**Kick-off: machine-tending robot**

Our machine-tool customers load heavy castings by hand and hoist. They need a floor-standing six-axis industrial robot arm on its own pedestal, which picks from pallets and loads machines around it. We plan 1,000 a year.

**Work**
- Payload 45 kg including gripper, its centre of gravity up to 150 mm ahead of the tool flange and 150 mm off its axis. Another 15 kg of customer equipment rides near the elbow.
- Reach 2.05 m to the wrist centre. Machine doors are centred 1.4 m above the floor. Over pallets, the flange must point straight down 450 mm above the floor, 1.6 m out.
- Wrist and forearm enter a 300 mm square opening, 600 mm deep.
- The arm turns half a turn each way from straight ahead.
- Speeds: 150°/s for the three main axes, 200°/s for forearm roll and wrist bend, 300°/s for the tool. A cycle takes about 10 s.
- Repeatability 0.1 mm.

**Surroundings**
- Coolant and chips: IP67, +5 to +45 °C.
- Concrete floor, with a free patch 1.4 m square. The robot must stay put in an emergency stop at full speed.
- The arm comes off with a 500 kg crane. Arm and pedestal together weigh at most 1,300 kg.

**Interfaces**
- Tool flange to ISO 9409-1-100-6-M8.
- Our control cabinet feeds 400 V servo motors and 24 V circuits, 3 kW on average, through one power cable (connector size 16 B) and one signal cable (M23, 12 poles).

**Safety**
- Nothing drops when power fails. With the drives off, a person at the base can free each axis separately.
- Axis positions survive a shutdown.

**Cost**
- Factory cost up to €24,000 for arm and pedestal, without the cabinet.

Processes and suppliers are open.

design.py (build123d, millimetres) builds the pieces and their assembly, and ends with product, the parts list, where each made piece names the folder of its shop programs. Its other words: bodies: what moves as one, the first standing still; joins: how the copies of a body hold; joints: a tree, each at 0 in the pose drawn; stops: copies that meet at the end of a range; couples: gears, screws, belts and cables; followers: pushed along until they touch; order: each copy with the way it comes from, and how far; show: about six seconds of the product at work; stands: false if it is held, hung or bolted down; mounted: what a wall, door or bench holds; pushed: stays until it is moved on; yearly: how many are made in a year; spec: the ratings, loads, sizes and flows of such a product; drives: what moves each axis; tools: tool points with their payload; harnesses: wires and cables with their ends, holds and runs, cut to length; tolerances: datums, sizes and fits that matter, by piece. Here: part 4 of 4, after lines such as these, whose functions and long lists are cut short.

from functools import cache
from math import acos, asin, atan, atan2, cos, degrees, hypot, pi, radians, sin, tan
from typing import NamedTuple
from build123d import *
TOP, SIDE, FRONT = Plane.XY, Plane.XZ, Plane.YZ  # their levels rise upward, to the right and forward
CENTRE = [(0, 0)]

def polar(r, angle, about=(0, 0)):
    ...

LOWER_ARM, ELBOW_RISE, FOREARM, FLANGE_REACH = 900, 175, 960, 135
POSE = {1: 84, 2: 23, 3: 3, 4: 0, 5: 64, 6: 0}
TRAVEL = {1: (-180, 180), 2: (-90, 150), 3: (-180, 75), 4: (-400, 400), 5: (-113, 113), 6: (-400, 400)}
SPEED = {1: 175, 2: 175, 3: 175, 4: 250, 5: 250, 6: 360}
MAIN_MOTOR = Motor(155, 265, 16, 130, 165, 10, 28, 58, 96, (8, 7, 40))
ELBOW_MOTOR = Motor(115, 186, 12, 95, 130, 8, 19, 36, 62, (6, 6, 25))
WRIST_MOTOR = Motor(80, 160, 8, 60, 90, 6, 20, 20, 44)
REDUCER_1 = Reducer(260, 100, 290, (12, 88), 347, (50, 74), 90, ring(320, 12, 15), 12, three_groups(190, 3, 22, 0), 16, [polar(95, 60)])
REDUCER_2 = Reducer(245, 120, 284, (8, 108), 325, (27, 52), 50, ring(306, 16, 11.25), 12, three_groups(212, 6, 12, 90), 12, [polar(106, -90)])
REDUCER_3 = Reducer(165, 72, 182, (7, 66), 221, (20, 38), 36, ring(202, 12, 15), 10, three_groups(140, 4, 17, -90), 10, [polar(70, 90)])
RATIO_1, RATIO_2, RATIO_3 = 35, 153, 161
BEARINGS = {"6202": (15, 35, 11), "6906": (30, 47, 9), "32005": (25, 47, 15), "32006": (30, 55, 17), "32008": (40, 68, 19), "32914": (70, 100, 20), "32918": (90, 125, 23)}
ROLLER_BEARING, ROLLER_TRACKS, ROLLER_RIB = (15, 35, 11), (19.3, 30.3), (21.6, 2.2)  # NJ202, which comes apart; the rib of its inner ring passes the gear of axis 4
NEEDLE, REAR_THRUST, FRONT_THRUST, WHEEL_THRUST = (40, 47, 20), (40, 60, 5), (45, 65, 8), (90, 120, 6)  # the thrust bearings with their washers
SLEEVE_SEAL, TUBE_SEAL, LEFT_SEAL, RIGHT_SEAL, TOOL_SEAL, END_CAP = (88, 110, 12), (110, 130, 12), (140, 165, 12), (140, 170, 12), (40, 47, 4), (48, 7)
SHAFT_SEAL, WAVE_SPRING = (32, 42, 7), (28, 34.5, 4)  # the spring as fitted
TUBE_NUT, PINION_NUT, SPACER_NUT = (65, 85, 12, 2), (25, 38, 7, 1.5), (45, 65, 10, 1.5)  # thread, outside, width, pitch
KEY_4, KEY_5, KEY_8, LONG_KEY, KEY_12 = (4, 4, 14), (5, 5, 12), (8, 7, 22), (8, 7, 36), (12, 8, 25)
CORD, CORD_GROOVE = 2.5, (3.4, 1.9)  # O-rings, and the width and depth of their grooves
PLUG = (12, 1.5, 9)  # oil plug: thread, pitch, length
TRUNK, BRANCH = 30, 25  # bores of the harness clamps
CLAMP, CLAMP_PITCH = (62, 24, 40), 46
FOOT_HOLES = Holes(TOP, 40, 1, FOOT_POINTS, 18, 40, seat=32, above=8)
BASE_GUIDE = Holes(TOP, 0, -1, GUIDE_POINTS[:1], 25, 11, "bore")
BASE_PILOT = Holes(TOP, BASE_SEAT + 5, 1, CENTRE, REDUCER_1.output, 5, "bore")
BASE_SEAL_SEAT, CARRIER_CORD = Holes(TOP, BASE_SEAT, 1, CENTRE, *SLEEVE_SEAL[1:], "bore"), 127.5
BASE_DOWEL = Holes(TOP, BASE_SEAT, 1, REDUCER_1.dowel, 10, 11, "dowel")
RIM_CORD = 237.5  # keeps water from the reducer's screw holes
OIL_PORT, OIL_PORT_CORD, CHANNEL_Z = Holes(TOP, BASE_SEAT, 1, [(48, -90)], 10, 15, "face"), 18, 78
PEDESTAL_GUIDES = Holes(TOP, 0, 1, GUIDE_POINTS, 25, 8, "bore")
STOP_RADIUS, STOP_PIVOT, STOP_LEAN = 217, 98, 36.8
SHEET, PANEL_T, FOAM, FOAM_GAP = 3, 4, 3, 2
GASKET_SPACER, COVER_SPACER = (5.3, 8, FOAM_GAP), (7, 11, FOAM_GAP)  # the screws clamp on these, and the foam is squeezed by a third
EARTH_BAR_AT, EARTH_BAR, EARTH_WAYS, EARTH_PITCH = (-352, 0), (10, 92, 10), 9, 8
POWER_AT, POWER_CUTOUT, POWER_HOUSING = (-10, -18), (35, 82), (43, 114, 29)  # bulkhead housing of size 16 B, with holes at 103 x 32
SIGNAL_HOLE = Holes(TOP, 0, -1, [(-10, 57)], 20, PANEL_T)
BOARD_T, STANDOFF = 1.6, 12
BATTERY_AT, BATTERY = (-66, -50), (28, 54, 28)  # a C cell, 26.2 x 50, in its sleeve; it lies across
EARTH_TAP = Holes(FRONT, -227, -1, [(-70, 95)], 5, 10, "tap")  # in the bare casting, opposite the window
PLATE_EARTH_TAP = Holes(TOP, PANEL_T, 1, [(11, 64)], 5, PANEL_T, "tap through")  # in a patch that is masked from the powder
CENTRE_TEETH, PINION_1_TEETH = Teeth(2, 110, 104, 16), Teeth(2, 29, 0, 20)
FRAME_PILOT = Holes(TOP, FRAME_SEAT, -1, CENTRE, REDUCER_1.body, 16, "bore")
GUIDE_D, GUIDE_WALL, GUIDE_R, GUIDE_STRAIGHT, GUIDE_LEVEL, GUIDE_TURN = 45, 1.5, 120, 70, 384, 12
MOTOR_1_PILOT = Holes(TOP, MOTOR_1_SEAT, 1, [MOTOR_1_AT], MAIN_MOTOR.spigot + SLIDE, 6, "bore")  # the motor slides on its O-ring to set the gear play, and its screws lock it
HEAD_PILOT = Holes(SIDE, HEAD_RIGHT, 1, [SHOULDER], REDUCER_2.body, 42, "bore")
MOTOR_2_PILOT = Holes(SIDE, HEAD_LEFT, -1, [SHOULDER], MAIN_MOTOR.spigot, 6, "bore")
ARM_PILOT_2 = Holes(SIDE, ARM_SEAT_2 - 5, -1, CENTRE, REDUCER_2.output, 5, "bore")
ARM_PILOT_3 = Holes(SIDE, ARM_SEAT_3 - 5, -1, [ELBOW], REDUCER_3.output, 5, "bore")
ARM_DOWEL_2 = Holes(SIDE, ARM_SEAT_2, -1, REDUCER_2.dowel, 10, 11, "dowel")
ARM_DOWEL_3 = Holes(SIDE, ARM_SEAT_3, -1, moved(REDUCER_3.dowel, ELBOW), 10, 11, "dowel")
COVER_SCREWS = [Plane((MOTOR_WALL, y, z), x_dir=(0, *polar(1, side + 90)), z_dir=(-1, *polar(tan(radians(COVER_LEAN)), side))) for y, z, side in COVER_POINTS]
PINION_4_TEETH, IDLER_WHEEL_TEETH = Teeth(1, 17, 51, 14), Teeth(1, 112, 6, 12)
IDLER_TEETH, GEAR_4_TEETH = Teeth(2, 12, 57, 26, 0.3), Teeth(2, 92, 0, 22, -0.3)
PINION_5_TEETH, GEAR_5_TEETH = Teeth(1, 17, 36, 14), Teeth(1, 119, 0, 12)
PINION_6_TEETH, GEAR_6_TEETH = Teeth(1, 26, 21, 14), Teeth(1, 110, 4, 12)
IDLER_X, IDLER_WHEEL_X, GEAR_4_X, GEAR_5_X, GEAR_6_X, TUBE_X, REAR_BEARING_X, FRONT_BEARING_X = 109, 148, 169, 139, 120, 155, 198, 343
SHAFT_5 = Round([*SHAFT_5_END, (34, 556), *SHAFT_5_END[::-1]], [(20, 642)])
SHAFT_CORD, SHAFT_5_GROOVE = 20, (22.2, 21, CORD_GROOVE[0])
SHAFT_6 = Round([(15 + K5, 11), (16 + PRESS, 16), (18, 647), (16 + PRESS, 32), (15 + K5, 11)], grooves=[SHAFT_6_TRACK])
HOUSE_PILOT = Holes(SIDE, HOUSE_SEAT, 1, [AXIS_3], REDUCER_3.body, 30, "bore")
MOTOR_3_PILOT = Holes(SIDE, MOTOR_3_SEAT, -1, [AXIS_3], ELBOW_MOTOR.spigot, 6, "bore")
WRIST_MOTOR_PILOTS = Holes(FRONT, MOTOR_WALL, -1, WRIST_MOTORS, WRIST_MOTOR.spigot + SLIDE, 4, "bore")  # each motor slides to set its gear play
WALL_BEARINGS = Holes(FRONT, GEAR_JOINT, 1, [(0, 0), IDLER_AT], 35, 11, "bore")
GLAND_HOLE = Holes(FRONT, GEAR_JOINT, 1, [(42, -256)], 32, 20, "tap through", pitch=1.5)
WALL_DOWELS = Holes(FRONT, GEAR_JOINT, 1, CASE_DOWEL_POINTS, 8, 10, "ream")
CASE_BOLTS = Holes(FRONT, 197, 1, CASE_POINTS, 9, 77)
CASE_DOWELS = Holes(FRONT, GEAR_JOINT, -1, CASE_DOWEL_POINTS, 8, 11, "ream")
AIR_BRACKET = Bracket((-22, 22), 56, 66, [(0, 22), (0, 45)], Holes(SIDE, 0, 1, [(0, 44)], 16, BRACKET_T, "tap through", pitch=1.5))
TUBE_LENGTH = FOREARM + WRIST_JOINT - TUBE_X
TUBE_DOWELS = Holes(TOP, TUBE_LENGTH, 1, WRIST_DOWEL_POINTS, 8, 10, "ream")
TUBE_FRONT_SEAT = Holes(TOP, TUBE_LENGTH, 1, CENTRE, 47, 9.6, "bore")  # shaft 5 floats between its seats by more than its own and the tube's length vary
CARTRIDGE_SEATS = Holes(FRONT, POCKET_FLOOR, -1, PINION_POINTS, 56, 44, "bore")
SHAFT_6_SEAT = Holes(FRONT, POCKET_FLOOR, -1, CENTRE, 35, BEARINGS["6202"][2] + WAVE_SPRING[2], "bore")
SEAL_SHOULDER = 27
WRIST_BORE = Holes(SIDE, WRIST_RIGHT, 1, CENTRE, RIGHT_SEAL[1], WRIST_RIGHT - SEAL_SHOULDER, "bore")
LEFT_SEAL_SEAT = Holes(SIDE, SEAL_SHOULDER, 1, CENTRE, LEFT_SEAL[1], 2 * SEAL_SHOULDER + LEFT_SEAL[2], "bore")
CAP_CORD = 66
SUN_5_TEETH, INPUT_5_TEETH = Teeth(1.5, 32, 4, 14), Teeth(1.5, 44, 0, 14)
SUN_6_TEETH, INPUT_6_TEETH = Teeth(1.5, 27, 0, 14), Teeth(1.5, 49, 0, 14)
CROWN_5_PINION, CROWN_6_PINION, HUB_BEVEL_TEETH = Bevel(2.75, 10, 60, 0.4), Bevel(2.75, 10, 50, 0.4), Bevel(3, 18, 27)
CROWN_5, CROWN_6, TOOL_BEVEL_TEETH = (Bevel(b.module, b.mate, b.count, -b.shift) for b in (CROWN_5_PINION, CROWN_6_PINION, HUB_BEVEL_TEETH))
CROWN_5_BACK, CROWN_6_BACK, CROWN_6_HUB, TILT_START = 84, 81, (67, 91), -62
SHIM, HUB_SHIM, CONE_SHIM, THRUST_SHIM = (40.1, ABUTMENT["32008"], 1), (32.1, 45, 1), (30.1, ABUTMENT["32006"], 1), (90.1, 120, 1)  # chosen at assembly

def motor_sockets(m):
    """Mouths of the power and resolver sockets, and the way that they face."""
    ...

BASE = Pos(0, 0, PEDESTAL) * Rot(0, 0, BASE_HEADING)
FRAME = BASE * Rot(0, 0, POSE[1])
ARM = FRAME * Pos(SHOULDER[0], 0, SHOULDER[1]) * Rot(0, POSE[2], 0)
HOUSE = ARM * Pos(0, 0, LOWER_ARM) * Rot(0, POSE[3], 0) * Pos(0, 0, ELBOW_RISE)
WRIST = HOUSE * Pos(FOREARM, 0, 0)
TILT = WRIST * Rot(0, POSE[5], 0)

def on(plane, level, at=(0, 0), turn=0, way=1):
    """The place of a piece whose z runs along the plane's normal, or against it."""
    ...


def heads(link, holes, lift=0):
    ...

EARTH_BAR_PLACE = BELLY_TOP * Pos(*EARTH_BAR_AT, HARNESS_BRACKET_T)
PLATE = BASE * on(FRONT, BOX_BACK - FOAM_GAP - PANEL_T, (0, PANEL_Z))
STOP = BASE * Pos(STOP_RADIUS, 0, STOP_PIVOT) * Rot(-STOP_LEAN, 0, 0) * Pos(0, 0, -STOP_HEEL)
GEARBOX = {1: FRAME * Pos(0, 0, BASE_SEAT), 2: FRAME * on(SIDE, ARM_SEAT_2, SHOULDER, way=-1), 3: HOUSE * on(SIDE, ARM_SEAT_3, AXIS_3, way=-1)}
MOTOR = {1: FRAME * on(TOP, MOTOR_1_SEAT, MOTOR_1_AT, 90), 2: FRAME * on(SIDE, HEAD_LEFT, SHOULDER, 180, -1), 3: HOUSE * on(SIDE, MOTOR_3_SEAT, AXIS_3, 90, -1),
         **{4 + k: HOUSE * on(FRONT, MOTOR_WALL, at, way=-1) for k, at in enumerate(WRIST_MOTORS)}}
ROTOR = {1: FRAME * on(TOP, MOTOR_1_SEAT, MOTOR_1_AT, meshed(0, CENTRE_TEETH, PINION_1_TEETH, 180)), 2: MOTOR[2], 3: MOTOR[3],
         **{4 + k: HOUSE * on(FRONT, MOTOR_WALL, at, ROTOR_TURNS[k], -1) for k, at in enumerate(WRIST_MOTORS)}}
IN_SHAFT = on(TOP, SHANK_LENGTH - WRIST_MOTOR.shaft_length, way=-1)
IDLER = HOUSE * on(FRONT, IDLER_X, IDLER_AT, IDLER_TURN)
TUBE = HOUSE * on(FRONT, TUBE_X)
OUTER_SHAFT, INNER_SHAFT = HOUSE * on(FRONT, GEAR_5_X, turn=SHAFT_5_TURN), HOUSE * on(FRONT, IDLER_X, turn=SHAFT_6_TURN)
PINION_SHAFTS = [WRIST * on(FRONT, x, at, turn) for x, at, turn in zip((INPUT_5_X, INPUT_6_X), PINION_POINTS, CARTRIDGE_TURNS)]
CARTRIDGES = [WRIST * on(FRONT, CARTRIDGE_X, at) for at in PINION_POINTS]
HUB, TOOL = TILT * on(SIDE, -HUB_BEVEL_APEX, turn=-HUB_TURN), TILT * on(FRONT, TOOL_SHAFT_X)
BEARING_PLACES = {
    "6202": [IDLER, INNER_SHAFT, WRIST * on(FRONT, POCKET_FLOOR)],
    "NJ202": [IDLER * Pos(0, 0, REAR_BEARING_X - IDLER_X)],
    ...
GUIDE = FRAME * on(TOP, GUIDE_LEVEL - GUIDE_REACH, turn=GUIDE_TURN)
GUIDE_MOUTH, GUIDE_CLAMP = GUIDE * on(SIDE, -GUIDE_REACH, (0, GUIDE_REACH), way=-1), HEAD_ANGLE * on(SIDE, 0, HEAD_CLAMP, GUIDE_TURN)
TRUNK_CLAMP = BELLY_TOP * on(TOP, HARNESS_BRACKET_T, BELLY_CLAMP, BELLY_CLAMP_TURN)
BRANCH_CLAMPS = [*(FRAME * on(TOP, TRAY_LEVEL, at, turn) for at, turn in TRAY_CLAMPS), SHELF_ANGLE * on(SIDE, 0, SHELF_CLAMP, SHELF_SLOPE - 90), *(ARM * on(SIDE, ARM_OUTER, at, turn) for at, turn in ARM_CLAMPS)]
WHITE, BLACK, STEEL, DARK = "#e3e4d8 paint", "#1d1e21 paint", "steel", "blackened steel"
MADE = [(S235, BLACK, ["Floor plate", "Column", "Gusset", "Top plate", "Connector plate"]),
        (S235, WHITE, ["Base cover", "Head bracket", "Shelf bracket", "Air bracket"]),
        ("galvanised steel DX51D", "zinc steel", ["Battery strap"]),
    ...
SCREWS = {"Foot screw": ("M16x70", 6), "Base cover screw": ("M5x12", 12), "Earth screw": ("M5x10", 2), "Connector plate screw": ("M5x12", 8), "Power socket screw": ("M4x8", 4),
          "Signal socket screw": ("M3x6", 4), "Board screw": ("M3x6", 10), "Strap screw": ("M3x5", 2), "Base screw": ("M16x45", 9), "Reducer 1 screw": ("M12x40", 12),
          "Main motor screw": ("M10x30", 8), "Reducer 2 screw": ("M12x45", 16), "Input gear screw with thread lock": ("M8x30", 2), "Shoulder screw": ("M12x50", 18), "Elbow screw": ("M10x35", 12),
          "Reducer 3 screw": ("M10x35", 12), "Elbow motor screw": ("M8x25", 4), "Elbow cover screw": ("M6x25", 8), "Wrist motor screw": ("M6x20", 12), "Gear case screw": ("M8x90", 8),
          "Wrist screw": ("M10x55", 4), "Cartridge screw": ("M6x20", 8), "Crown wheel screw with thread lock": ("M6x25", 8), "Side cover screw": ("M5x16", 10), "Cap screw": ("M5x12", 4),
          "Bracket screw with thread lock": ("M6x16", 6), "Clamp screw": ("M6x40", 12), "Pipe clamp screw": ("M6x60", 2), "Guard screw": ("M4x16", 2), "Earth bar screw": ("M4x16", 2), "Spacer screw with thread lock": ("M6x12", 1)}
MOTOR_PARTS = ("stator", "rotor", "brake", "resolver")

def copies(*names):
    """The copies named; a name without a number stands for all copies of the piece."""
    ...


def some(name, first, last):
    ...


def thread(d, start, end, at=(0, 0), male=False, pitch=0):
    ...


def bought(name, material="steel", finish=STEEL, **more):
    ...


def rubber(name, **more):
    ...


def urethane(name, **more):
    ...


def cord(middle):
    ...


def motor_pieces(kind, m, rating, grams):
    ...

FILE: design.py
def reducer_pieces(n, r, rating, gear, grams):
    unit = f"cycloidal reducer {rating}, with angular-contact main bearings and lip seal"
    return {f"Reducer {n} case": bought(unit, finish=WHITE, grams=grams[0]), f"Reducer {n} {gear}": bought(unit, grams=grams[2]), f"Reducer {n} O-ring": cord(r.body + 3.5),
            f"Reducer {n} carrier": bought(unit, grams=grams[1], threads=[thread(r.output_screw, 0, 2.2 * r.output_screw, at) for at in r.output_points])}


PIECES = {
    **{name: {"folder": name.lower().replace(" ", "_"), "material": material, "finish": finish} for material, finish, names in MADE for name in names},
    **{name: {"bought": f"ISO4762 {size}"} for name, (size, _) in SCREWS.items()},
    **motor_pieces("Main", MAIN_MOTOR, "26 N m 4500 rpm 400 V, 24 V brake 48 N m", (13000, 5400, 2100, 250)),
    **motor_pieces("Elbow", ELBOW_MOTOR, "9 N m 5000 rpm 400 V, 24 V brake 24 N m", (5400, 1900, 750, 150)),
    **motor_pieces("Wrist", WRIST_MOTOR, "3.5 N m 4500 rpm 400 V, 24 V brake 4 N m", (2100, 900, 290, 140)),
    **reducer_pieces(1, REDUCER_1, f"hollow, {RATIO_1}:1, 1960 N m", "centre gear", (10500, 32000, 3500)),
    **reducer_pieces(2, REDUCER_2, f"{RATIO_2}:1, 3100 N m", "input gear", (13000, 26000, 2000)),
    **reducer_pieces(3, REDUCER_3, f"{RATIO_3}:1, 1225 N m", "input gear", (2700, 10500, 400)),
    **{f"Bearing {name} {which}": bought(f"{'tapered roller' if len(name) == 5 else 'ball'} bearing {name} {d}x{outside}x{width}") for name, (d, outside, width) in BEARINGS.items() for which in ("inner", "outer")},
    **{f"Bearing NJ202 {which}": bought("cylindrical roller bearing NJ202 {}x{}x{}".format(*ROLLER_BEARING)) for which in ("inner", "outer")},
    **{name: bought("parallel key DIN 6885 A {}x{}x{}".format(*key)) for name, key in (("Tube key", KEY_12), ("Hollow shaft key", KEY_4), ("Gear key", KEY_5), ("Hub key", KEY_8), ("Tool key", LONG_KEY))},
    **{name: rubber("radial lip seal NBR {}x{}x{}".format(*size)) for name, size in (("Sleeve seal", SLEEVE_SEAL), ("Tube seal", TUBE_SEAL), ("Shaft seal", SHAFT_SEAL), ("Left tilt seal", LEFT_SEAL), ("Right tilt seal", RIGHT_SEAL), ("Tool seal", TOOL_SEAL))},
    "Anchor": bought("resin floor anchor M24 with nut and washer", finish="zinc steel"),
    "Weld stud": bought("weld stud ISO 13918 PT M6x16", threads=[thread(6, 2, 16, male=True)]), "Bracket nut": bought("serrated flange lock nut DIN 6923 M6", finish="zinc steel", threads=[thread(6, 0, 6)]),
    **{name: bought("spacer washer {}x{}x{}".format(*size), "stainless steel") for name, size in (("Gasket spacer", GASKET_SPACER), ("Cover spacer", COVER_SPACER))},
    "Foot washer": {"bought": "ISO7089 M16"}, "Shaft end screw with thread lock": {"bought": "ISO10642 M8x20"}, "Blanking screw": {"bought": "ISO4026 M8x10"},
    "Stop pin axle": bought("dowel pin ISO 8735 8x40, tapped for a puller"), "Dowel": {"bought": "ISO2338 8x20"}, "Cross pin": {"bought": "ISO2338 3x20"},
    "Reducer dowel": bought("diamond locating pin 10x20, hardened"), "Diamond dowel": bought("diamond locating pin 8x20, hardened"),
    "Stop pin buffer": urethane("buffer sleeve 19.5x30x23"), "End cap": rubber("sealing end cap 48x7"), "Button boot": rubber("push button sealing boot 10 mm"),
    "Grommet": rubber("ribbed sealing grommet for a 45 pipe in a 78 bore, 12 thick"), "Edge guard": urethane("push-on end bush for a 45 pipe"),
    "Pipe clamp": bought("pipe clamp DIN 3015-1, 45 mm", "PA6", "#d8d8cf plastic"),
    "Harness seal": rubber("split multi-hole sealing insert for a 42 bore, 20 long"),  # its 12 holes are drawn as one bore that the harness fills
    "Elbow damper": urethane("buffer sleeve 31.5x54x16"), "Damper washer": bought("mudguard washer 8.4x40x2", finish="zinc steel"), "Damper screw with thread lock": {"bought": "ISO7380 M8x16"},
    "Damper": urethane("buffer 40x12 with M8 stud", threads=[thread(8, 0, -10, male=True)]),
    "Carrier O-ring": cord(CARRIER_CORD), "Rim O-ring": cord(RIM_CORD), "Port O-ring": cord(OIL_PORT_CORD), "Wrist O-ring": cord(161.5), "Side cover O-ring": cord(167.5), "Cap O-ring": cord(CAP_CORD),
    "Shaft O-ring": bought(f"O-ring FKM {SHAFT_CORD - CORD} x {CORD} for rotary duty", "rubber FKM", "black rubber"),  # with the shaft seals it parts the oil of axis 4 from the wrist's
    "Wave spring": bought("crest-to-crest wave spring with shim ends for a 35 bore, 8 free, 150 N at 4", "spring steel"),
    "Needle bearing": bought("drawn cup needle bearing HK4020 40x47x20"),
    **{f"{name} thrust bearing": bought("needle thrust bearing AXK{0}{1} with two washers {0}x{1}x{2}".format(*size)) for name, size in (("Rear", REAR_THRUST), ("Front", FRONT_THRUST), ("Wheel", WHEEL_THRUST))},
    # The cone shim preloads crown wheel 6. Shim-1 preloads axis 5: it springs the housing 0.15 apart, twice what warmth takes back.
    # The thrust shim, the hub shim and Shim-2 set the play of crown wheel 6, crown wheel 5 and the tool's bevel pair.
    **{name: bought(f"shim ring {size[0]:.0f}x{size[1]:.0f}, 0.5 to 1.5 thick, chosen at assembly") for name, size in (("Shim", SHIM), ("Hub shim", HUB_SHIM), ("Cone shim", CONE_SHIM), ("Thrust shim", THRUST_SHIM))},
    **{f"{name} lock nut": bought(f"self-locking slotted shaft nut M{d}x{pitch}", threads=[thread(d, 0, width, pitch=pitch)]) for name, (d, _, width, pitch) in (("Tube", TUBE_NUT), ("Cartridge", PINION_NUT), ("Spacer", SPACER_NUT))},
    "Bush nut": bought("sealing lock nut M10", finish="zinc steel", threads=[thread(10, 0, 9)]),
    "Oil plug": bought("screw plug DIN 908 M12x1.5 with bonded seal", finish="zinc steel", threads=[thread(PLUG[0], 0, -PLUG[2], male=True, pitch=PLUG[1])]),
    "Standoff": bought("hexagon standoff M3x12 male-female, with thread sealant", "brass", "brass", threads=[thread(3, 0, -PANEL_T, male=True), thread(3, STANDOFF, STANDOFF - 7)]),
    "Power socket": bought("modular heavy-duty panel connector size 16 B with flange gasket, 500 V, 6 poles 40 A, 20 poles 16 A and leading earth, IP67", "aluminium", "dark grey paint", grams=260),
    "Earth bar": bought(f"earth bar, {EARTH_WAYS} screw terminals to 10 mm2", "brass", "brass"),
    "Signal socket": bought("M23 panel connector with flange gasket, 12 poles, IP67", "brass", "nickel", grams=55),
    "Backup battery": bought("lithium backup battery pack 3.6 V 8.5 Ah with protection and lead", "plastic", "blue plastic", grams=60),
    "Trunk clamp": bought(f"split block cable clamp {TRUNK} mm", "PA6", "#d8d8cf plastic"), "Cable clamp": bought(f"split block cable clamp {BRANCH} mm", "PA6", "#d8d8cf plastic"),
    # The user's air hose and the tool's plug into the two ends of the union.
    "Bulkhead lock nut": bought("lock nut M16x1.5", "brass", "nickel", threads=[thread(AIR_BRACKET.taps.d, 0, 5, pitch=AIR_BRACKET.taps.pitch)]),
    "Bulkhead union": bought("push-in bulkhead union M16x1.5 for 8 mm tube", "brass", "nickel", threads=[thread(AIR_BRACKET.taps.d, 0, -22, male=True, pitch=AIR_BRACKET.taps.pitch)]),
    "Cable gland": bought("split cable gland M32x1.5 with multi-hole insert", "PA6", "black plastic", threads=[thread(GLAND_HOLE.d, 0, -12, male=True, pitch=GLAND_HOLE.pitch)]),  # drawn with one bore
}


# ---- Links, joints and drives

def point(link, *at):
    return [round(c, 3) for c in (link * Pos(*at or (0, 0, 0))).position]


def heading(link, *way):
    return [round(c, 6) for c in (link * Pos(*way)).position - link.position]


def motor(n, *parts):
    kind, k = ("Main", n) if n < 3 else ("Elbow", 1) if n == 3 else ("Wrist", n - 3)
    return [f"{kind} motor {part}-{k}" for part in parts or MOTOR_PARTS]


def rings(name, k=1):
    return [f"Bearing {name} inner-{k}", f"Bearing {name} outer-{k}"]


# Each bearing with its shaft and its housing; the front one of shaft 6 slides in the wrist, against its spring.
SEATS = [("6202", 1, "Countershaft-1", "Arm house-1"), ("NJ202", 1, "Countershaft-1", "Eccentric bush-1"), ("6202", 2, "Axis 6 shaft-1", "Arm house-1"), ("6202", 3, "Axis 6 shaft-1"),
         ("6906", 1, "Axis 5 shaft-1", "Forearm tube-1"), ("6906", 2, "Axis 5 shaft-1", "Forearm tube-1"), ("32914", 1, "Forearm tube-1", "Gear case-1"), ("32918", 1, "Forearm tube-1", "Gear case-1"),
         *(("32005", k + 1, f"Axis {5 + k // 2} pinion shaft-1", f"Cartridge-{1 + k // 2}") for k in range(4)),
         ("32008", 1, "Wrist side cover-1", "Axis 5 crown wheel-1"), ("32008", 2, "Hub bevel gear-1", "Tilting body-1"), ("32006", 1, "Hub bevel gear-1", "Wrist housing-1")]
PRESSED = {"Top plate-1": ["Guide sleeve"], "Base-1": ["Stop pin axle", "Reducer dowel-1", "Sleeve seal"], "Stop pin-1": ["Stop pin buffer"], "Connector plate-1": ["Button boot"], "Frame-1": ["Cable sleeve"], "Cable sleeve-1": ["Grommet"],
           "Guide tube-1": ["Edge guard", "Harness seal"],
           "Lower arm-1": some("Reducer dowel", 2, 3), "Arm house-1": ["Dowel-1", "Diamond dowel-1"], "Gear case-1": ["Tube seal"], "Forearm tube-1": [*some("Dowel", 2, 3), "Axis 4 gear", "Shaft seal"],
           **{f"Wrist motor rotor-{k}": [f"Cross pin-{k}"] for k in (1, 2, 3)}, "Countershaft-1": ["Counter gear"],
           **{f"Axis {n} shaft-1": [f"Axis {n} gear", f"Axis {n} front gear"] for n in (5, 6)}, **{f"Axis {n} pinion shaft-1": [f"Axis {n} input gear"] for n in (5, 6)},
           "Wrist housing-1": ["Left tilt seal", "Right tilt seal"], "Tilting body-1": ["Needle bearing", "Tool seal", "End cap"], "Hub bevel gear-1": ["Axis 6 crown wheel"], "Tool flange-1": ["Tool bevel gear"]}
PRESS_FITS = [[copy, host, "press"] for host, names in PRESSED.items() for copy in copies(*names)]
PRESS_FITS += [[copy, host, "press"] for name, k, *hosts in SEATS for copy, host in zip(rings(name, k), hosts)]
# Fillet welds, 8 mm
WELDS = [[a, b, "weld"] for a in copies("Column", "Gusset") for b in copies("Floor plate", "Top plate", "Column") if a != b]
WELDS += [[stud, "Base cover-1", "weld"] for stud in copies("Weld stud")]
STUCK = [["Front gasket-1", "Elbow cover-1", "glue"], ["Side gasket-1", "Elbow cover-1", "glue"], ["Glide sheet-1", "Base cover-1", "glue"]]  # self-adhesive
STUCK += [[f"Axis {n} pinion-1", *motor(n, "rotor"), "glue"] for n in (4, 5, 6)]  # retaining compound; the cross pin carries the torque
STUCK += [["Gear case-1", "Arm house-1", "glue"]]  # flange sealant that keeps the oil in; the screws hold the joint

STILL = ("stator", "brake", "resolver", "O-ring")
BODIES = {
    "base": [],
    "stop pin": copies("Stop pin"),
    "frame": copies("Frame", *(f"Reducer {n} {part}" for n in (1, 2) for part in ("case", "O-ring", "screw")), *motor(1, *STILL), *motor(2, *STILL), "Main motor screw", *some("Oil plug", 2, 8),
                    "Grommet", "Guide tube", "Pipe clamp", "Pipe clamp screw", "Head bracket", "Shelf bracket", *some("Bracket screw with thread lock", 1, 4), *some("Cable clamp", 1, 3), *some("Clamp screw", 3, 8)),
    "lower arm": copies("Lower arm", "Reducer 2 carrier", "Reducer 3 carrier", "Shoulder screw", "Elbow screw", "Damper", *some("Cable clamp", 4, 5), *some("Clamp screw", 9, 12)),
    "upper arm": copies("Arm house", "Reducer 3 case", "Reducer 3 O-ring", "Reducer 3 screw", *some("Blanking screw", 1, 4), *(part for n in (3, 4, 5, 6) for part in motor(n, *STILL)), "Elbow motor screw", "Wrist motor screw",
                        "Elbow cover", "Front gasket", "Side gasket", "Cover spacer", "Elbow cover screw", "Gear case", "Gear case screw", "Eccentric bush", "Bush nut", "Elbow damper", "Damper washer", "Damper screw with thread lock", "Cable gland", *some("Oil plug", 9, 12),
                        "Air bracket", "Bulkhead union", "Bulkhead lock nut", *some("Bracket screw with thread lock", 5, 6)),
    "forearm": copies("Forearm tube", "Tube key", "Tube lock nut", "Wrist housing", "Wrist O-ring", "Wrist screw", "Wave spring", "Bearing 6202 outer-3", "Cartridge", "Cartridge screw", "Wrist side cover",
                      "Side cover O-ring", "Side cover screw", "Bearing cap", "Cap O-ring", "Cap screw", "Shim-1", "Thrust shim", *some("Oil plug", 13, 14)),
    "tilting body": copies("Tilting body", "Axis 5 crown wheel", "Crown wheel screw with thread lock"),
    "tool flange": copies("Tool flange", "Tool key", "Spacer", "Spacer screw with thread lock", "Spacer lock nut", "Rear thrust bearing", "Front thrust bearing", "Shaft end disc-3", "Shaft end screw with thread lock-3"),  # each thrust bearing turns whole
    "centre gear": copies("Reducer 1 centre gear"),
    "rotor 1": copies(*motor(1, "rotor"), "Axis 1 pinion", "Shaft end disc-1", "Shaft end screw with thread lock-1"),
    **{f"rotor {n}": copies(*motor(n, "rotor"), f"Reducer {n} input gear", f"Input gear screw with thread lock-{n - 1}") for n in (2, 3)},
    **{f"rotor {n}": copies(*motor(n, "rotor"), f"Axis {n} pinion") for n in (4, 5, 6)},
    "countershaft": copies("Countershaft", "Gear key-1"),
    "shaft 5": copies("Axis 5 shaft", "Shaft O-ring", "Hollow shaft key"),
    "shaft 6": copies("Axis 6 shaft", *some("Gear key", 2, 3)),
    **{f"pinion {n}": copies(f"Axis {n} pinion shaft", f"Gear key-{n - 1}", f"Cartridge lock nut-{n - 4}") for n in (5, 6)},
    "crown wheel 6": copies("Hub bevel gear", "Hub key", "Shim-2", "Hub shim", "Cone shim", "Wheel thrust bearing", "Shaft end disc-2", "Shaft end screw with thread lock-2"),
}
for members in BODIES.values():
    members += [copy for copy, host, _ in PRESS_FITS if host in members]


def hinge(name, parent, child, place, **more):
    return {"name": name, "type": "hinge", "on": parent, "moves": child, "at": point(place), "axis": heading(place, 0, 0, 1), **more}


LINKS = ["base", "frame", "lower arm", "upper arm", "forearm", "tilting body", "tool flange"]
AXES = {**GEARBOX, 4: HOUSE * on(FRONT, FRONT_BEARING_X), 5: WRIST * on(SIDE, 0, way=-1), 6: TILT * on(FRONT, 0)}
SHAFTS = [("centre gear", "frame", GEARBOX[1] * Pos(0, 0, CENTRE_TEETH.start)), ("rotor 1", "frame", ROTOR[1]), ("rotor 2", "frame", ROTOR[2]), ("rotor 3", "upper arm", ROTOR[3]),
          *((f"rotor {n}", "upper arm", ROTOR[n] * IN_SHAFT) for n in (4, 5, 6)), ("countershaft", "upper arm", IDLER), ("shaft 5", "forearm", OUTER_SHAFT), ("shaft 6", "forearm", BEARING_PLACES["6202"][2]),
          ("pinion 5", "forearm", CARTRIDGES[0]), ("pinion 6", "forearm", CARTRIDGES[1]), ("crown wheel 6", "forearm", WRIST * on(SIDE, -CROWN_6_BACK, way=-1))]
JOINTS = [hinge(f"axis {n}", LINKS[n - 1], LINKS[n], place, range=[end - POSE[n] for end in TRAVEL[n]]) for n, place in AXES.items()]
JOINTS += [hinge(name, parent, name, place) for name, parent, place in SHAFTS]
JOINTS += [hinge("stop pin", "base", "stop pin", BASE * on(FRONT, STOP_RADIUS, (0, STOP_PIVOT)), range=[0, 2 * STOP_LEAN])]


def gearing(follows, drive, ratio, follower, driver, **more):
    return {"follows": follows, "drive": drive, "ratio": ratio, "between": copies(follower, driver), **more}


# A couple has one driver. In truth rotors 5 and 6 follow their shaft plus axis 4, and crown wheel 6 follows axis 6 plus axis 5
COUPLES = [
    gearing("centre gear", "axis 1", RATIO_1, "Reducer 1 centre gear", "Reducer 1 carrier", unit=True),
    gearing("rotor 1", "centre gear", -CENTRE_TEETH.count / PINION_1_TEETH.count, "Axis 1 pinion", "Reducer 1 centre gear"),
    gearing("rotor 2", "axis 2", RATIO_2, "Reducer 2 input gear", "Reducer 2 carrier", unit=True),
    gearing("rotor 3", "axis 3", -RATIO_3, "Reducer 3 input gear", "Reducer 3 carrier", unit=True),
    gearing("countershaft", "axis 4", -GEAR_4_TEETH.count / IDLER_TEETH.count, "Countershaft", "Axis 4 gear"),
    gearing("rotor 4", "countershaft", -IDLER_WHEEL_TEETH.count / PINION_4_TEETH.count, "Axis 4 pinion", "Counter gear"),
    gearing("pinion 5", "axis 5", -CROWN_5.count / CROWN_5_PINION.count, "Axis 5 pinion shaft", "Axis 5 crown wheel"),
    gearing("shaft 5", "pinion 5", -INPUT_5_TEETH.count / SUN_5_TEETH.count, "Axis 5 front gear", "Axis 5 input gear"),
    gearing("rotor 5", "shaft 5", -GEAR_5_TEETH.count / PINION_5_TEETH.count, "Axis 5 pinion", "Axis 5 gear"),
    gearing("crown wheel 6", "axis 6", TOOL_BEVEL_TEETH.count / HUB_BEVEL_TEETH.count, "Hub bevel gear", "Tool bevel gear"),
    gearing("pinion 6", "crown wheel 6", CROWN_6.count / CROWN_6_PINION.count, "Axis 6 pinion shaft", "Axis 6 crown wheel"),
    gearing("shaft 6", "pinion 6", -INPUT_6_TEETH.count / SUN_6_TEETH.count, "Axis 6 front gear", "Axis 6 input gear"),
    gearing("rotor 6", "shaft 6", -GEAR_6_TEETH.count / PINION_6_TEETH.count, "Axis 6 pinion", "Axis 6 gear"),
]
TORQUE = {1: (1900, 4500), 2: (3000, 6500), 3: (1100, 2800), 4: (165, 420), 5: (165, 420), 6: (110, 260)}  # rated and peak N m, after 20% of loss in a reducer and 6 to 13% in the wrist
# The wrist is coupled: motor 5 also turns with axis 4, and motor 6 with both 4 and 5, of which only one is listed
DRIVES = [{"joint": f"axis {n}", "by": motor(n, "stator", "rotor"), "rated": rated, "peak": peak, "speed": SPEED[n], "brake": True, **({"with": f"axis {n - 1}"} if n > 4 else {})} for n, (rated, peak) in TORQUE.items()]


# ---- Drawings: pilots and dowel holes are held to a close position, seats that line up shafts or set gear centres to a closer one, and seal seats are gauged to size

LOCATORS = {"Top plate": [PEDESTAL_GUIDES], "Base": [BASE_PILOT, BASE_DOWEL, BASE_GUIDE], "Lower arm": [ARM_PILOT_2, ARM_DOWEL_2, ARM_PILOT_3, ARM_DOWEL_3], "Gear case": [CASE_DOWELS],
            "Frame": [FRAME_PILOT, MOTOR_1_PILOT], "Arm house": [WALL_DOWELS, WRIST_MOTOR_PILOTS], "Forearm tube": [TUBE_DOWELS]}
ALIGNED = {"Frame": [HEAD_PILOT, MOTOR_2_PILOT], "Arm house": [HOUSE_PILOT, MOTOR_3_PILOT, WALL_BEARINGS], "Forearm tube": [TUBE_FRONT_SEAT], "Wrist housing": [CARTRIDGE_SEATS, SHAFT_6_SEAT]}
LENGTHS = {"Forearm tube": (28, TUBE_LENGTH), "Axis 5 shaft": (12, SHAFT_5.length), "Axis 6 shaft": (0, SHAFT_6.length)}  # a radius on both end faces, and the length between them
GAUGED = {"Wrist housing": [WRIST_BORE, LEFT_SEAL_SEAT._replace(level=-SEAL_SHOULDER, depth=LEFT_SEAL[2])]}


def features(name):
    bands = [(h, {"size": "H8", "position": 0.15} if h.kind == "bore" else {"position": 0.1}) for h in LOCATORS.get(name, [])]
    bands += [(h, {"size": "H7" if h.d < 100 else "H8", "position": 0.07}) for h in ALIGNED.get(name, [])] + [(h, {"size": "H8"}) for h in GAUGED.get(name, [])]
    ends = [{"at": [LENGTHS[name][0], 0, z], "place": 0.15} for z in (0, LENGTHS[name][1])] if name in LENGTHS else []
    return [{"at": point(place), "d": h.d, **band} for h, band in bands for place in h.places(-h.depth / 2)] + ends


TOLERANCES = {name: {"general": "ISO 2768-mK", "features": features(name)} for name in LOCATORS | ALIGNED | LENGTHS}


# ---- Order of assembly

AHEAD, BEHIND, LEFT, RIGHT, ABOVE, BELOW = (1, 0, 0), (-1, 0, 0), (0, 1, 0), (0, -1, 0), (0, 0, 1), (0, 0, -1)


def put(link, way, travel, *lots):
    """One step for each name or list of names, all from the same side."""
    return [{"put": copies(*([lot] if isinstance(lot, str) else lot)), "from": heading(link, *way), "travel": travel} for lot in lots]


def led(name, link, *moves):
    return [{"put": copies(name), "path": [heading(link, *move) for move in moves]}]


def from_beside(name, link, holes, lift):
    """Copies that come in from outside their pattern, and then go down their holes."""
    return [step for k, at in enumerate(holes.points, 1) for step in led(f"{name}-{k}", link * holes.plane.location, (0, 0, lift), (*at, 0))]


def group(name, first, *steps):
    return [{"group": name, "steps": [{"put": copies(*first)}, *(step for lot in steps for step in lot)]}]


def stretched(name):
    return [{"put": copies(name), "in_place": "opened"}]


def reducer_group(n, *more):
    return group(f"reducer {n}", [f"Reducer {n} case", f"Reducer {n} carrier", *more], put(GEARBOX[n], ABOVE, 100, f"Reducer {n} O-ring"))

def motor_group(n, *parts):
    pin = put(ROTOR[n], AHEAD, 60, f"Cross pin-{n - 3}") if n > 3 else []
    return group(f"motor {n}", motor(n), put(MOTOR[n], BELOW, 200, motor(n, "O-ring"), *parts), pin)


def cartridge_group(n):
    k = n - 4
    return group(f"cartridge {n}", [f"Axis {n} pinion shaft"], put(WRIST, BEHIND, 120, rings("32005", 2 * k), f"Cartridge-{k}", rings("32005", 2 * k - 1), f"Cartridge lock nut-{k}"),
                 put(PINION_SHAFTS[k - 1], AHEAD, 50, f"Gear key-{n - 1}"))


# Screws go in with thread lock, which also seals those that pass through the connector plate and the base's deck.
# The cup and cone of a tapered bearing go in apart, each with its own piece; the order puts them together
ORDER = [
    {"put": ["Floor plate-1"]},
    *put(BASE, ABOVE, 850, "Column", "Gusset", "Top plate", "Anchor", "Guide sleeve"),
    *reducer_group(1, "Reducer 1 centre gear"),
    *group("stop pin", ["Stop pin"], put(STOP, BELOW, 100, "Stop pin buffer")),
    *group("base", ["Base"], put(STOP, ABOVE, 100, "@stop pin"), put(BASE, AHEAD, 100, "Stop pin axle"), put(BASE, RIGHT, 40, "Oil plug-1"),
           put(BASE, ABOVE, 150, "Reducer dowel-1", "Sleeve seal", "Rim O-ring", "Port O-ring", some("Blanking screw", 5, 8)), put(BASE, BEHIND, 200, "Earth screw-1")),
    *group("base cover", ["Base cover"], put(BASE, ABOVE, 60, "Weld stud", "Glide sheet", "Base gasket", some("Gasket spacer", 1, 12), "Harness bracket", "Bracket nut", "Earth bar", "Earth bar screw", "Trunk clamp-1", some("Clamp screw", 1, 2))),
    *group("turntable", ["Frame"], put(BASE, BELOW, 250, "Cable sleeve", "@reducer 1", "Reducer 1 screw", "Carrier O-ring", "@base", "Base screw", "@base cover", "Base cover screw")),
    *put(BASE, ABOVE, 90, "@turntable"),
    *from_beside("Foot washer", BASE, FOOT_HOLES, 20),
    *from_beside("Foot screw", BASE, FOOT_HOLES, 75),
    *group("guide tube", ["Guide tube"], put(GUIDE, BELOW, 60, "Grommet", "Edge guard"), put(GUIDE, LEFT, 80, "Pipe clamp", "Harness seal")),
    {"put": ["@guide tube"], "turn": {"at": point(GUIDE), "axis": heading(GUIDE, *ABOVE), "angle": 35}, "path": [heading(FRAME, *move) for move in ((0, 0, 48), (-14, 8, 15), (0, 105, 0), (-40, 20, 60), (0, 200, 0))]},
    *put(BASE, ABOVE, 90, "Oil plug-2", "Shelf bracket", some("Bracket screw with thread lock", 3, 4), some("Cable clamp", 1, 2), some("Clamp screw", 3, 6)),
    *motor_group(1, "Axis 1 pinion", "Shaft end disc-1", "Shaft end screw with thread lock-1"),
    *put(FRAME, ABOVE, 400, "@motor 1", some("Main motor screw", 1, 4)),
    *reducer_group(2),
    *put(FRAME, RIGHT, 200, "Oil plug-8", "@reducer 2", "Reducer 2 screw", "Cable clamp-3", some("Clamp screw", 7, 8)),
    *motor_group(2, "Reducer 2 input gear", "Input gear screw with thread lock-1"),
    *put(FRAME, LEFT, 300, "@motor 2", some("Main motor screw", 5, 8), some("Oil plug", 3, 7), "Head bracket", some("Bracket screw with thread lock", 1, 2)),
    *put(FRAME, ABOVE, 100, "Pipe clamp screw"),
    *group("lower arm", ["Lower arm"], put(ARM, AHEAD, 130, ["Damper-1", "Damper-3"]), put(ARM, BEHIND, 130, "Damper-2"), put(ARM, LEFT, 60, some("Reducer dowel", 2, 3))),
    *put(ARM, RIGHT, 170, "@lower arm", "Shoulder screw", some("Cable clamp", 4, 5), some("Clamp screw", 9, 12)),

    *group("countershaft", ["Countershaft"], put(IDLER, AHEAD, 30, "Gear key-1"), put(HOUSE, BEHIND, 80, "Counter gear", rings("6202", 1)), put(HOUSE, AHEAD, 30, "Bearing NJ202 inner")),
    *group("eccentric bush", ["Eccentric bush"], put(HOUSE, BEHIND, 30, "Bearing NJ202 outer")),
    *group("shaft 5", ["Axis 5 shaft"], stretched("Shaft O-ring")),
    *group("shaft 6", ["Axis 6 shaft"], put(INNER_SHAFT, AHEAD, 30, "Gear key-2"), put(HOUSE, BEHIND, 50, "Axis 6 gear", rings("6202", 2))),
    # Both rings of the countershaft's front bearing are pressed on the bench, and slide together in the case.
    *group("tubular shaft unit", ["Gear case"], put(HOUSE, BEHIND, 120, rings("32914"), "@eccentric bush"), put(HOUSE, AHEAD, 250, "Bush nut", rings("32918"), "Tube seal", "Forearm tube"),
           led("Tube key", TUBE, (8, 0, 0), (0, 0, -100)), put(HOUSE, BEHIND, 120, "Axis 4 gear", "Tube lock nut", "Shaft seal-1", rings("6906", 1)),
           put(HOUSE, AHEAD, 700, "@shaft 5", "Shaft seal-2", rings("6906", 2)), put(OUTER_SHAFT, AHEAD, 120, "Hollow shaft key-2"), put(HOUSE, AHEAD, 50, "Axis 5 front gear"),
           put(HOUSE, BEHIND, 120, "@countershaft"), led("Hollow shaft key-1", OUTER_SHAFT, (5, 0, 0), (0, 0, -60)), put(HOUSE, BEHIND, 750, "Axis 5 gear", "@shaft 6"),
           put(INNER_SHAFT, AHEAD, 120, "Gear key-3"), put(HOUSE, AHEAD, 100, "Axis 6 front gear", rings("6202", 3), some("Dowel", 2, 3), "Wrist O-ring")),
    *reducer_group(3),
    *motor_group(3, "Reducer 3 input gear", "Input gear screw with thread lock-2"),
    *(step for n in (4, 5, 6) for step in motor_group(n, f"Axis {n} pinion")),
    *group("upper arm", ["Arm house"], put(HOUSE, AHEAD, 110, ["Dowel-1", "Diamond dowel-1"], "@tubular shaft unit", some("Oil plug", 11, 12), "Cable gland"), from_beside("Gear case screw", HOUSE, CASE_BOLTS, 120),
           put(HOUSE, BEHIND, 300, ["@motor 4"], ["@motor 5"], ["@motor 6"], "Wrist motor screw"), put(HOUSE, RIGHT, 100, "@reducer 3", "Reducer 3 screw", "Elbow damper", "Damper washer", "Damper screw with thread lock", some("Blanking screw", 1, 4)),
           put(HOUSE, BEHIND, 40, "Oil plug-9"), put(HOUSE, BELOW, 40, "Oil plug-10"), put(HOUSE, LEFT, 320, "@motor 3", "Elbow motor screw")),
    *put(HOUSE, LEFT, 100, "@upper arm"),
    *put(ARM, RIGHT, 150, "Elbow screw"),
    *put(HOUSE, ABOVE, 100, "Air bracket", some("Bracket screw with thread lock", 5, 6)),
    *put(HOUSE, AHEAD, 60, "Bulkhead union"),
    *led("Bulkhead lock nut", HOUSE, (-25, 0, 0), (0, 0, 60)),

    *group("tool bevel", ["Tool bevel gear"], put(TILT, BEHIND, 40, "Rear thrust bearing")),
    *group("hub bevel", ["Hub bevel gear"], put(TILT, LEFT, 75, "Shim-2", rings("32008", 2), "Hub shim"), put(HUB, AHEAD, 40, "Hub key"), put(TILT, LEFT, 50, "Axis 6 crown wheel", "Wheel thrust bearing")),
    *group("tilting body", ["Tilting body"], put(TILT, AHEAD, 150, "Needle bearing-1", "Needle bearing-2", "Tool seal"), led("@tool bevel", TILT, (25, 0, 0), (0, -120, 0)), put(TILT, LEFT, 80, "@hub bevel")),
    *group("spacer", ["Spacer"], put(TILT, AHEAD, 40, "Spacer lock nut", "Front thrust bearing")),
    *group("side cover", ["Wrist side cover"], stretched("Side cover O-ring"), put(WRIST, LEFT, 40, "Shim-1")),
    *group("tool flange", ["Tool flange"], put(TOOL, AHEAD, 70, "Tool key")),
    *cartridge_group(5),
    *cartridge_group(6),
    # The left bearing is pressed on while an anvil still reaches the hub bevel gear through the body's empty pocket; spacer and tool shaft follow.
    *group("wrist", ["Wrist housing"], put(WRIST, RIGHT, 230, "Thrust shim", "Left tilt seal", "@tilting body", "Right tilt seal"),
           put(WRIST, LEFT, 50, "Cone shim", rings("32006"), "Shaft end disc-2", "Shaft end screw with thread lock-2", "Cap O-ring", "Bearing cap", "Cap screw"),
           put(WRIST, RIGHT, 230, "@spacer"), put(TILT, AHEAD, 180, "@tool flange"), put(TILT, BEHIND, 80, "Shaft end disc-3", "Shaft end screw with thread lock-3", "End cap"),
           put(WRIST, RIGHT, 100, "Spacer screw with thread lock", "Axis 5 crown wheel", "Crown wheel screw with thread lock", rings("32008", 1), "@side cover", "Side cover screw"),
           put(WRIST, BEHIND, 160, "Wave spring", "@cartridge 5", "@cartridge 6", "Cartridge screw", "Axis 6 input gear", "Axis 5 input gear"), put(WRIST, ABOVE, 40, some("Oil plug", 13, 14))),
    *put(WRIST, AHEAD, 100, "@wrist"),
    *put(WRIST, BEHIND, 80, "Wrist screw"),

    *group("connector plate", ["Connector plate"], put(PLATE, BELOW, 50, "Power socket", "Power socket screw", "Signal socket", "Signal socket screw", "Button boot", "Button guard", "Guard screw"),
           put(PLATE, ABOVE, 50, "Plate gasket", some("Gasket spacer", 13, 20), "Backup battery", "Battery strap", "Strap screw", "Earth screw-2", "Standoff", ["Measurement board", "Brake release board"], "Board screw")),
    *put(PLATE, BELOW, 80, "@connector plate", "Connector plate screw"),
    *group("elbow cover", ["Elbow cover"], put(HOUSE, AHEAD, 20, "Front gasket", "Cover spacer"), put(HOUSE, RIGHT, 20, "Side gasket")),
    *put(HOUSE, BEHIND, 300, "@elbow cover"),
    *(step for k, plane in enumerate(COVER_SCREWS, 1) for step in put(HOUSE * plane.location, ABOVE, 150, f"Elbow cover screw-{k}")),
]


# ---- Wiring
# Supply rails, all from the controller cabinet:
#   motors        six servo amplifiers, 400 V three-phase. Main motors, 1.45 N m per A: continuous 12.5 A (axis 1) and 17 A (axis 2,
#                 which lifts 45 kg at full reach with 15 A), peak 37 A. The others, 1.3 N m per A: 6.6 A (axis 3) and 2.7 A (wrist), peaks of 17 A and 7 A
#   RELEASE       24 V 4.1 A from the brake contactor, to all six brakes through the brake release board
#   +24V_BRAKE    24 V 4.1 A, always on, for the six release buttons; in a power cut the battery pack feeds it through the power socket
#   CHECK         read back from that board: the drives don't start with a stuck button or a shorted transistor
#   +24V          0.2 A for the measurement board; its 3.6 V battery keeps the turn counts
# The cabinet limits each motor's current, and fuses the brake rails at 5 A and +24V at 1 A. The battery pack has its own 5 A fuse.
# Each motor has one orange screened cable for phases, earth and brake, sealed in its plug's gland. Its jacket ends inside the guide tube,
# and its cores pass axis 1 loose and greased in one braid; in the base they part to the power socket, the earth bar and the brake release board.
# Its screen lies on the plug's shell, and joins the earth core where the jacket ends.
# The bar bonds the socket's leading earth contact, the motors, the base, the connector plate and, by the bracket's studs, the base cover.
# Each motor's resolver cable has four twisted pairs, and a screen that the measurement board's standoffs earth. That board also chains
# the six thermistors to the signal socket.
# Emergency stop, gate and enabling switch open two contactors in the cabinet: the drives lose power and the brakes close.

MOTOR_AMPS, BRAKE_AMPS = {1: 12.5, 2: 17, 3: 6.6, 4: 2.7, 5: 2.7, 6: 2.7}, {1: 1, 2: 1, 3: 0.75, 4: 0.45, 5: 0.45, 6: 0.45}
MOTOR_CABLES = {1: (4, 12), 2: (4, 12), 3: (1.5, 9), 4: (0.75, 7.5), 5: (0.75, 7.5), 6: (0.75, 7.5)}  # mm2 and diameter
BOARD_LEADS = {"brake": (305, 330, 310, 325, 280, 290), "input": (280, 285, 290, 295, 300, 305)}  # the connector plate comes 80 off with all of them plugged
MOTOR_LEADS = {"motor": (320, 250, 195, 220, 275, 125), "resolver": (290, 265, 215, 230, 270, 125)}
LEAD_WAYS = {"motor1": [point(FRAME, -92, 268, 458)], "motor2": [point(FRAME, -60, 305, 425)]}
SIGNAL_NETS = ["+24V", "GND", "SDI_P", "SDI_N", "SDO_P", "SDO_N", "PTC0", "PTC6"]
BRAKE_NETS = ["+24V_BRAKE", "GND", "CHECK", "GND", "RELEASE"]
COLOURS = ["brown", "white", "green", "yellow", "grey", "pink", "blue", "red"]


def resolver_nets(n):
    return [f"EXC{1 if n < 4 else 2}", "GND", f"SIN{n}_P", f"SIN{n}_N", f"COS{n}_P", f"COS{n}_N", f"PTC{n - 1}", f"PTC{n}"]


def motor_ends(n):
    mouths, out = motor_sockets(MAIN_MOTOR if n < 3 else ELBOW_MOTOR if n == 3 else WRIST_MOTOR)
    plugs = ("M23 6", "M17 9") if n < 3 else ("M12 power 6", "M12 12")
    angled = {"exit": heading(HOUSE, *(BEHIND if n == 3 else BELOW))} if n > 2 else {}
    return {f"{name}{n}": {"on": motor(n, "stator")[0], "by": plug, "at": point(MOTOR[n], *mouth), "out": heading(MOTOR[n], *out), "row": heading(MOTOR[n], *(LEFT if n < 3 else ABOVE if n == 3 else AHEAD)), "keyed": "axis label and lead length", **angled}
            for name, plug, mouth in zip(("motor", "resolver"), plugs, mouths)}


def power_cores(n):
    """Net, end in the base, contact of the motor's plug (M23 or M12, each 5 + PE), colour, mm2 and amps."""
    contacts, mm2 = "12645" if n < 3 else "12345", MOTOR_CABLES[n][0]
    phases = [(f"{'UVW'[k]}{n}", f"power.{3 * n + k - 2}", contacts[k], colour, mm2, MOTOR_AMPS[n]) for k, colour in enumerate(("brown", "black", "grey"))]
    brake = [(net, f"brake{n}.{k}", contacts[2 + k], colour, 0.34, BRAKE_AMPS[n]) for k, net, colour in ((1, f"BRAKE{n}", "red"), (2, "GND", "white"))]
    return phases + brake + [("PE", f"bar.{n}", "PE", "green-yellow", mm2, 0)]


def stripped_cores(n):
    return [[net, end, f"jackets.{k}", f"{mm2} mm2 {colour} flex 600 V", amps] for k, (net, end, _, colour, mm2, amps) in enumerate(power_cores(n), 6 * n - 5)]


def motor_cables(n):
    mm2, d = MOTOR_CABLES[n]
    power = [[net, str(k), contact, f"{colour} {size} mm2", amps] for k, (net, _, contact, colour, size, amps) in enumerate(power_cores(n), 6 * n - 5)]
    pairs = [[net, str(k), str(k), COLOURS[k - 1], 0.03] for k, net in enumerate(resolver_nets(n), 1)]
    return [{"kind": f"4x{mm2}+2x0.34 screened robot cable orange", "d": d, "from": "jackets", "to": f"motor{n}", "cores": power},
            {"kind": "4x2x0.14 twisted-pair screened torsion robot cable black", "d": 6, "from": f"input{n}", "to": f"resolver{n}", "cores": pairs + [["SCREEN", "9", "9", "black", 0]]}]


def breakout(link, at, along):
    return {"at": point(link, *at), "along": heading(link, *along)}


def panel_end(socket, kind, at):
    return {"on": "Connector plate-1", "drawn": socket, "by": kind, "at": point(PLATE, *at, 12), "out": heading(PLATE, *ABOVE)}


def tied(*via):
    return {"via": list(via), "cover": "ties"}


# Axis 1 twists the 500 of harness between the glide sheet and the far end of the guide tube: 360 degrees a metre at most, which loose fine-stranded cores
# bear, and for which the resolvers' torsion cable is rated. The slack lies in a half loop on the glide sheet, 30 clear of the casting.
# The harness goes in through the base's window on its bracket, and each clamp is closed over it in turn; the order lays it at one step
BASE_LOOP = [(*polar(r, angle), 30) for r, angle in ((160, 120), (165, 75), (165, 30), (160, -15))] + [(60, -60, 40), (-5, 0, 125)]
GUIDE_WAY = CENTRE + [polar(GUIDE_R, angle, (GUIDE_R, GUIDE_STRAIGHT)) for angle in (180, 150, 120, 90)]
HARNESSES = [
    {"name": "Manipulator", "after": "Bulkhead union-1",
     "ends": {"power": panel_end("Power socket-1", "heavy-duty 26", POWER_AT) | {"amps": 40},  # poles 1 to 6; the others carry 6.6 A at most
              "brakes": {"board": "Brake release board-1", "ref": "J1"},
              "earth": {"on": "Earth screw-1", "by": "ring M5", "at": point(heads(BASE, EARTH_TAP, 0.3)[0]), "out": heading(BASE, *LEFT), "row": heading(BASE, *BEHIND)},
              "plate": {"on": "Earth screw-2", "by": "ring M5", "at": point(heads(PLATE, PLATE_EARTH_TAP, 0.3)[0]), "out": heading(PLATE, *RIGHT), "row": heading(PLATE, *ABOVE)},
              "bar": {"on": "Earth bar-1", "by": "ferrule", "at": point(EARTH_BAR_PLACE, EARTH_BAR[0] / 2, 0, EARTH_BAR[2] / 2), "out": heading(BASE, *AHEAD), "row": heading(BASE, *LEFT), "pitch": EARTH_PITCH},
              "jackets": {"by": "strip", "body": "frame"} | breakout(GUIDE_MOUTH, (0, 0, -30), ABOVE),
              **{f"{name}{n}": {"board": f"{board} board-1", "ref": f"J{n + 1}", "keyed": "axis label and lead length"} for n in POSE for name, board in (("brake", "Brake release"), ("input", "Measurement"))},
              **{name: end for n in POSE for name, end in motor_ends(n).items()}},
     "holds": {**{f"{kind.lower()}{k}": {"by": f"{kind} clamp-{k}"} | breakout(place, (0, 0, CLAMP[2] / 2), LEFT) for kind, places in (("Trunk", [TRUNK_CLAMP]), ("Cable", BRANCH_CLAMPS)) for k, place in enumerate(places, 1)},
               "gland": {"by": "Cable gland-1"} | breakout(heads(HOUSE, GLAND_HOLE)[0], (0, 0, 8), ABOVE),
               "seal": {"by": "Harness seal-1"} | breakout(GUIDE_MOUTH, (0, 0, -10), ABOVE),
               "fan": breakout(TRUNK_CLAMP, (0, -32, CLAMP[2] / 2), LEFT), "head": breakout(GUIDE_MOUTH, (0, 0, 15), ABOVE), "elbow": breakout(HOUSE, (-112, 42, -180), (-0.2, 0, 1))},
     "runs": [tied("power", 270, "fan"), {"via": ["brakes", 335, "fan"], "cover": "sleeve"}, ["earth", 175, "fan"], ["plate", 340, "fan"], ["bar", 150, "fan"],
              *([f"{name}{n}", length, "fan"] for name, lengths in BOARD_LEADS.items() for n, length in enumerate(lengths, 1)),
              ["fan", 32, "trunk1"], {"via": ["trunk1", 1200, *(point(BASE, *at) for at in BASE_LOOP), *(point(GUIDE, 0, *at) for at in GUIDE_WAY), "jackets"], "cover": "braid"},
              ["jackets", 20, "seal", 25, "head"],
              tied("head", 270, point(FRAME, -105, 245, 325), "cable1", 335, point(FRAME, -255, 0, 266), "cable2", 205, point(FRAME, -70, -185, 260), "cable3"),
              ["cable3", 495, point(ARM, -31, -262, -70), "cable4"],
              tied("cable4", 625, point(ARM, -30, -262, 431), point(ARM, -66, -262, 620), "cable5"),
              ["cable5", 775, point(HOUSE, 161, -235, -124), point(HOUSE, 270, -130, -135), point(HOUSE, 262, 5, -225), "gland"],
              tied("gland", 280, point(HOUSE, -30, 42, -254), "elbow"),
              *(["head" if n < 3 else "elbow", length, *LEAD_WAYS.get(f"{name}{n}", []), f"{name}{n}"] for name, lengths in MOTOR_LEADS.items() for n, length in enumerate(lengths, 1))],
     "wires": [*(["PE", f"bar.{k}", end, "4 mm2 green-yellow flex"] for k, end in enumerate(("power.PE", "earth.1", "plate.1"), 7)), *(wire for n in POSE for wire in stripped_cores(n)),
               *([net, f"power.{18 + k}", f"brakes.{k}", f"0.75 mm2 {COLOURS[k - 1]} flex", 0.002 if net == "CHECK" else 4.1] for k, net in enumerate(BRAKE_NETS, 1))],
     "cables": [cable for n in POSE for cable in motor_cables(n)]},
    {"name": "Serial line", "after": "Board screw-1",
     "ends": {"signal": panel_end("Signal socket-1", "M23 12", SIGNAL_HOLE.points[0]), "board": {"board": "Measurement board-1", "ref": "J1"}},
     "runs": [{"via": ["signal", 80, "board"], "cover": "twisted"}],
     "wires": [[net, f"signal.{k}", f"board.{k}", f"AWG24 {COLOURS[k - 1]}", 0.2] for k, net in enumerate(SIGNAL_NETS, 1)]},
    {"name": "Battery lead", "after": "Board screw-1",
     "ends": {"battery": {"on": "Backup battery-1", "by": "lead", "at": point(PLATE, BATTERY_AT[0] + BATTERY[1] / 2, BATTERY_AT[1] + 11, PANEL_T + 20), "out": heading(PLATE, *AHEAD)},
              "board": {"board": "Measurement board-1", "ref": "J8"}},
     "runs": [{"via": ["battery", 125, point(PLATE, -28, 10, 36), "board"], "cover": "twisted"}],
     "wires": [["VBAT", "battery.1", "board.1", "AWG24 red", 0.05], ["GND", "battery.2", "board.2", "AWG24 black", 0.05]]},
]

SHOW = [((0, 24, 2, 0, -26, 0), 1.0), ((0, -12, -8, 0, 20, 90), 1.0), ((-110, -5, -15, 90, -20, 220), 1.4), ((-170, 22, -40, 180, -64, 400), 1.2), ((0, 0, 0, 0, 0, 0), 1.8)]

product = {
    "name": "Six-axis industrial robot arm on pedestal",
    "yearly": 1000,
    "pieces": PIECES,
    "bodies": BODIES,
    "joins": WELDS + PRESS_FITS + STUCK + [["Guide tube-1", "Pipe clamp-1", "clamp"]],
    "joints": JOINTS,
    "stops": [{"joint": "stop pin", "at": at, "between": ["Stop pin-1", "Base-1"]} for at in (0, 2 * STOP_LEAN)],
    "followers": [{"joint": "stop pin", "between": ["Stop pin-1", "Frame-1"], "pushed": True}],
    "couples": COUPLES,
    "drives": DRIVES,
    "tools": [{"on": "Tool flange-1", "at": point(TILT, FLANGE_REACH, 0, 0), "payload_kg": 45}],
    "harnesses": HARNESSES,
    "tolerances": TOLERANCES,
    "order": ORDER,
    "show": [{"move": {f"axis {n}": angle for n, angle in enumerate(angles, 1)}, "seconds": seconds} for angles, seconds in SHOW],
    "stands": False,
    "mounted": copies("Floor plate", "Anchor"),
    # 425 kg of arm, and an estimate of 695 kg for the pedestal
    "spec": {"grams": 1120000, "volts": 400, "watts": 3000, "ip": 67, "celsius": [5, 45], "mates": [["Tool flange-1", "PCD 100"]]},
}
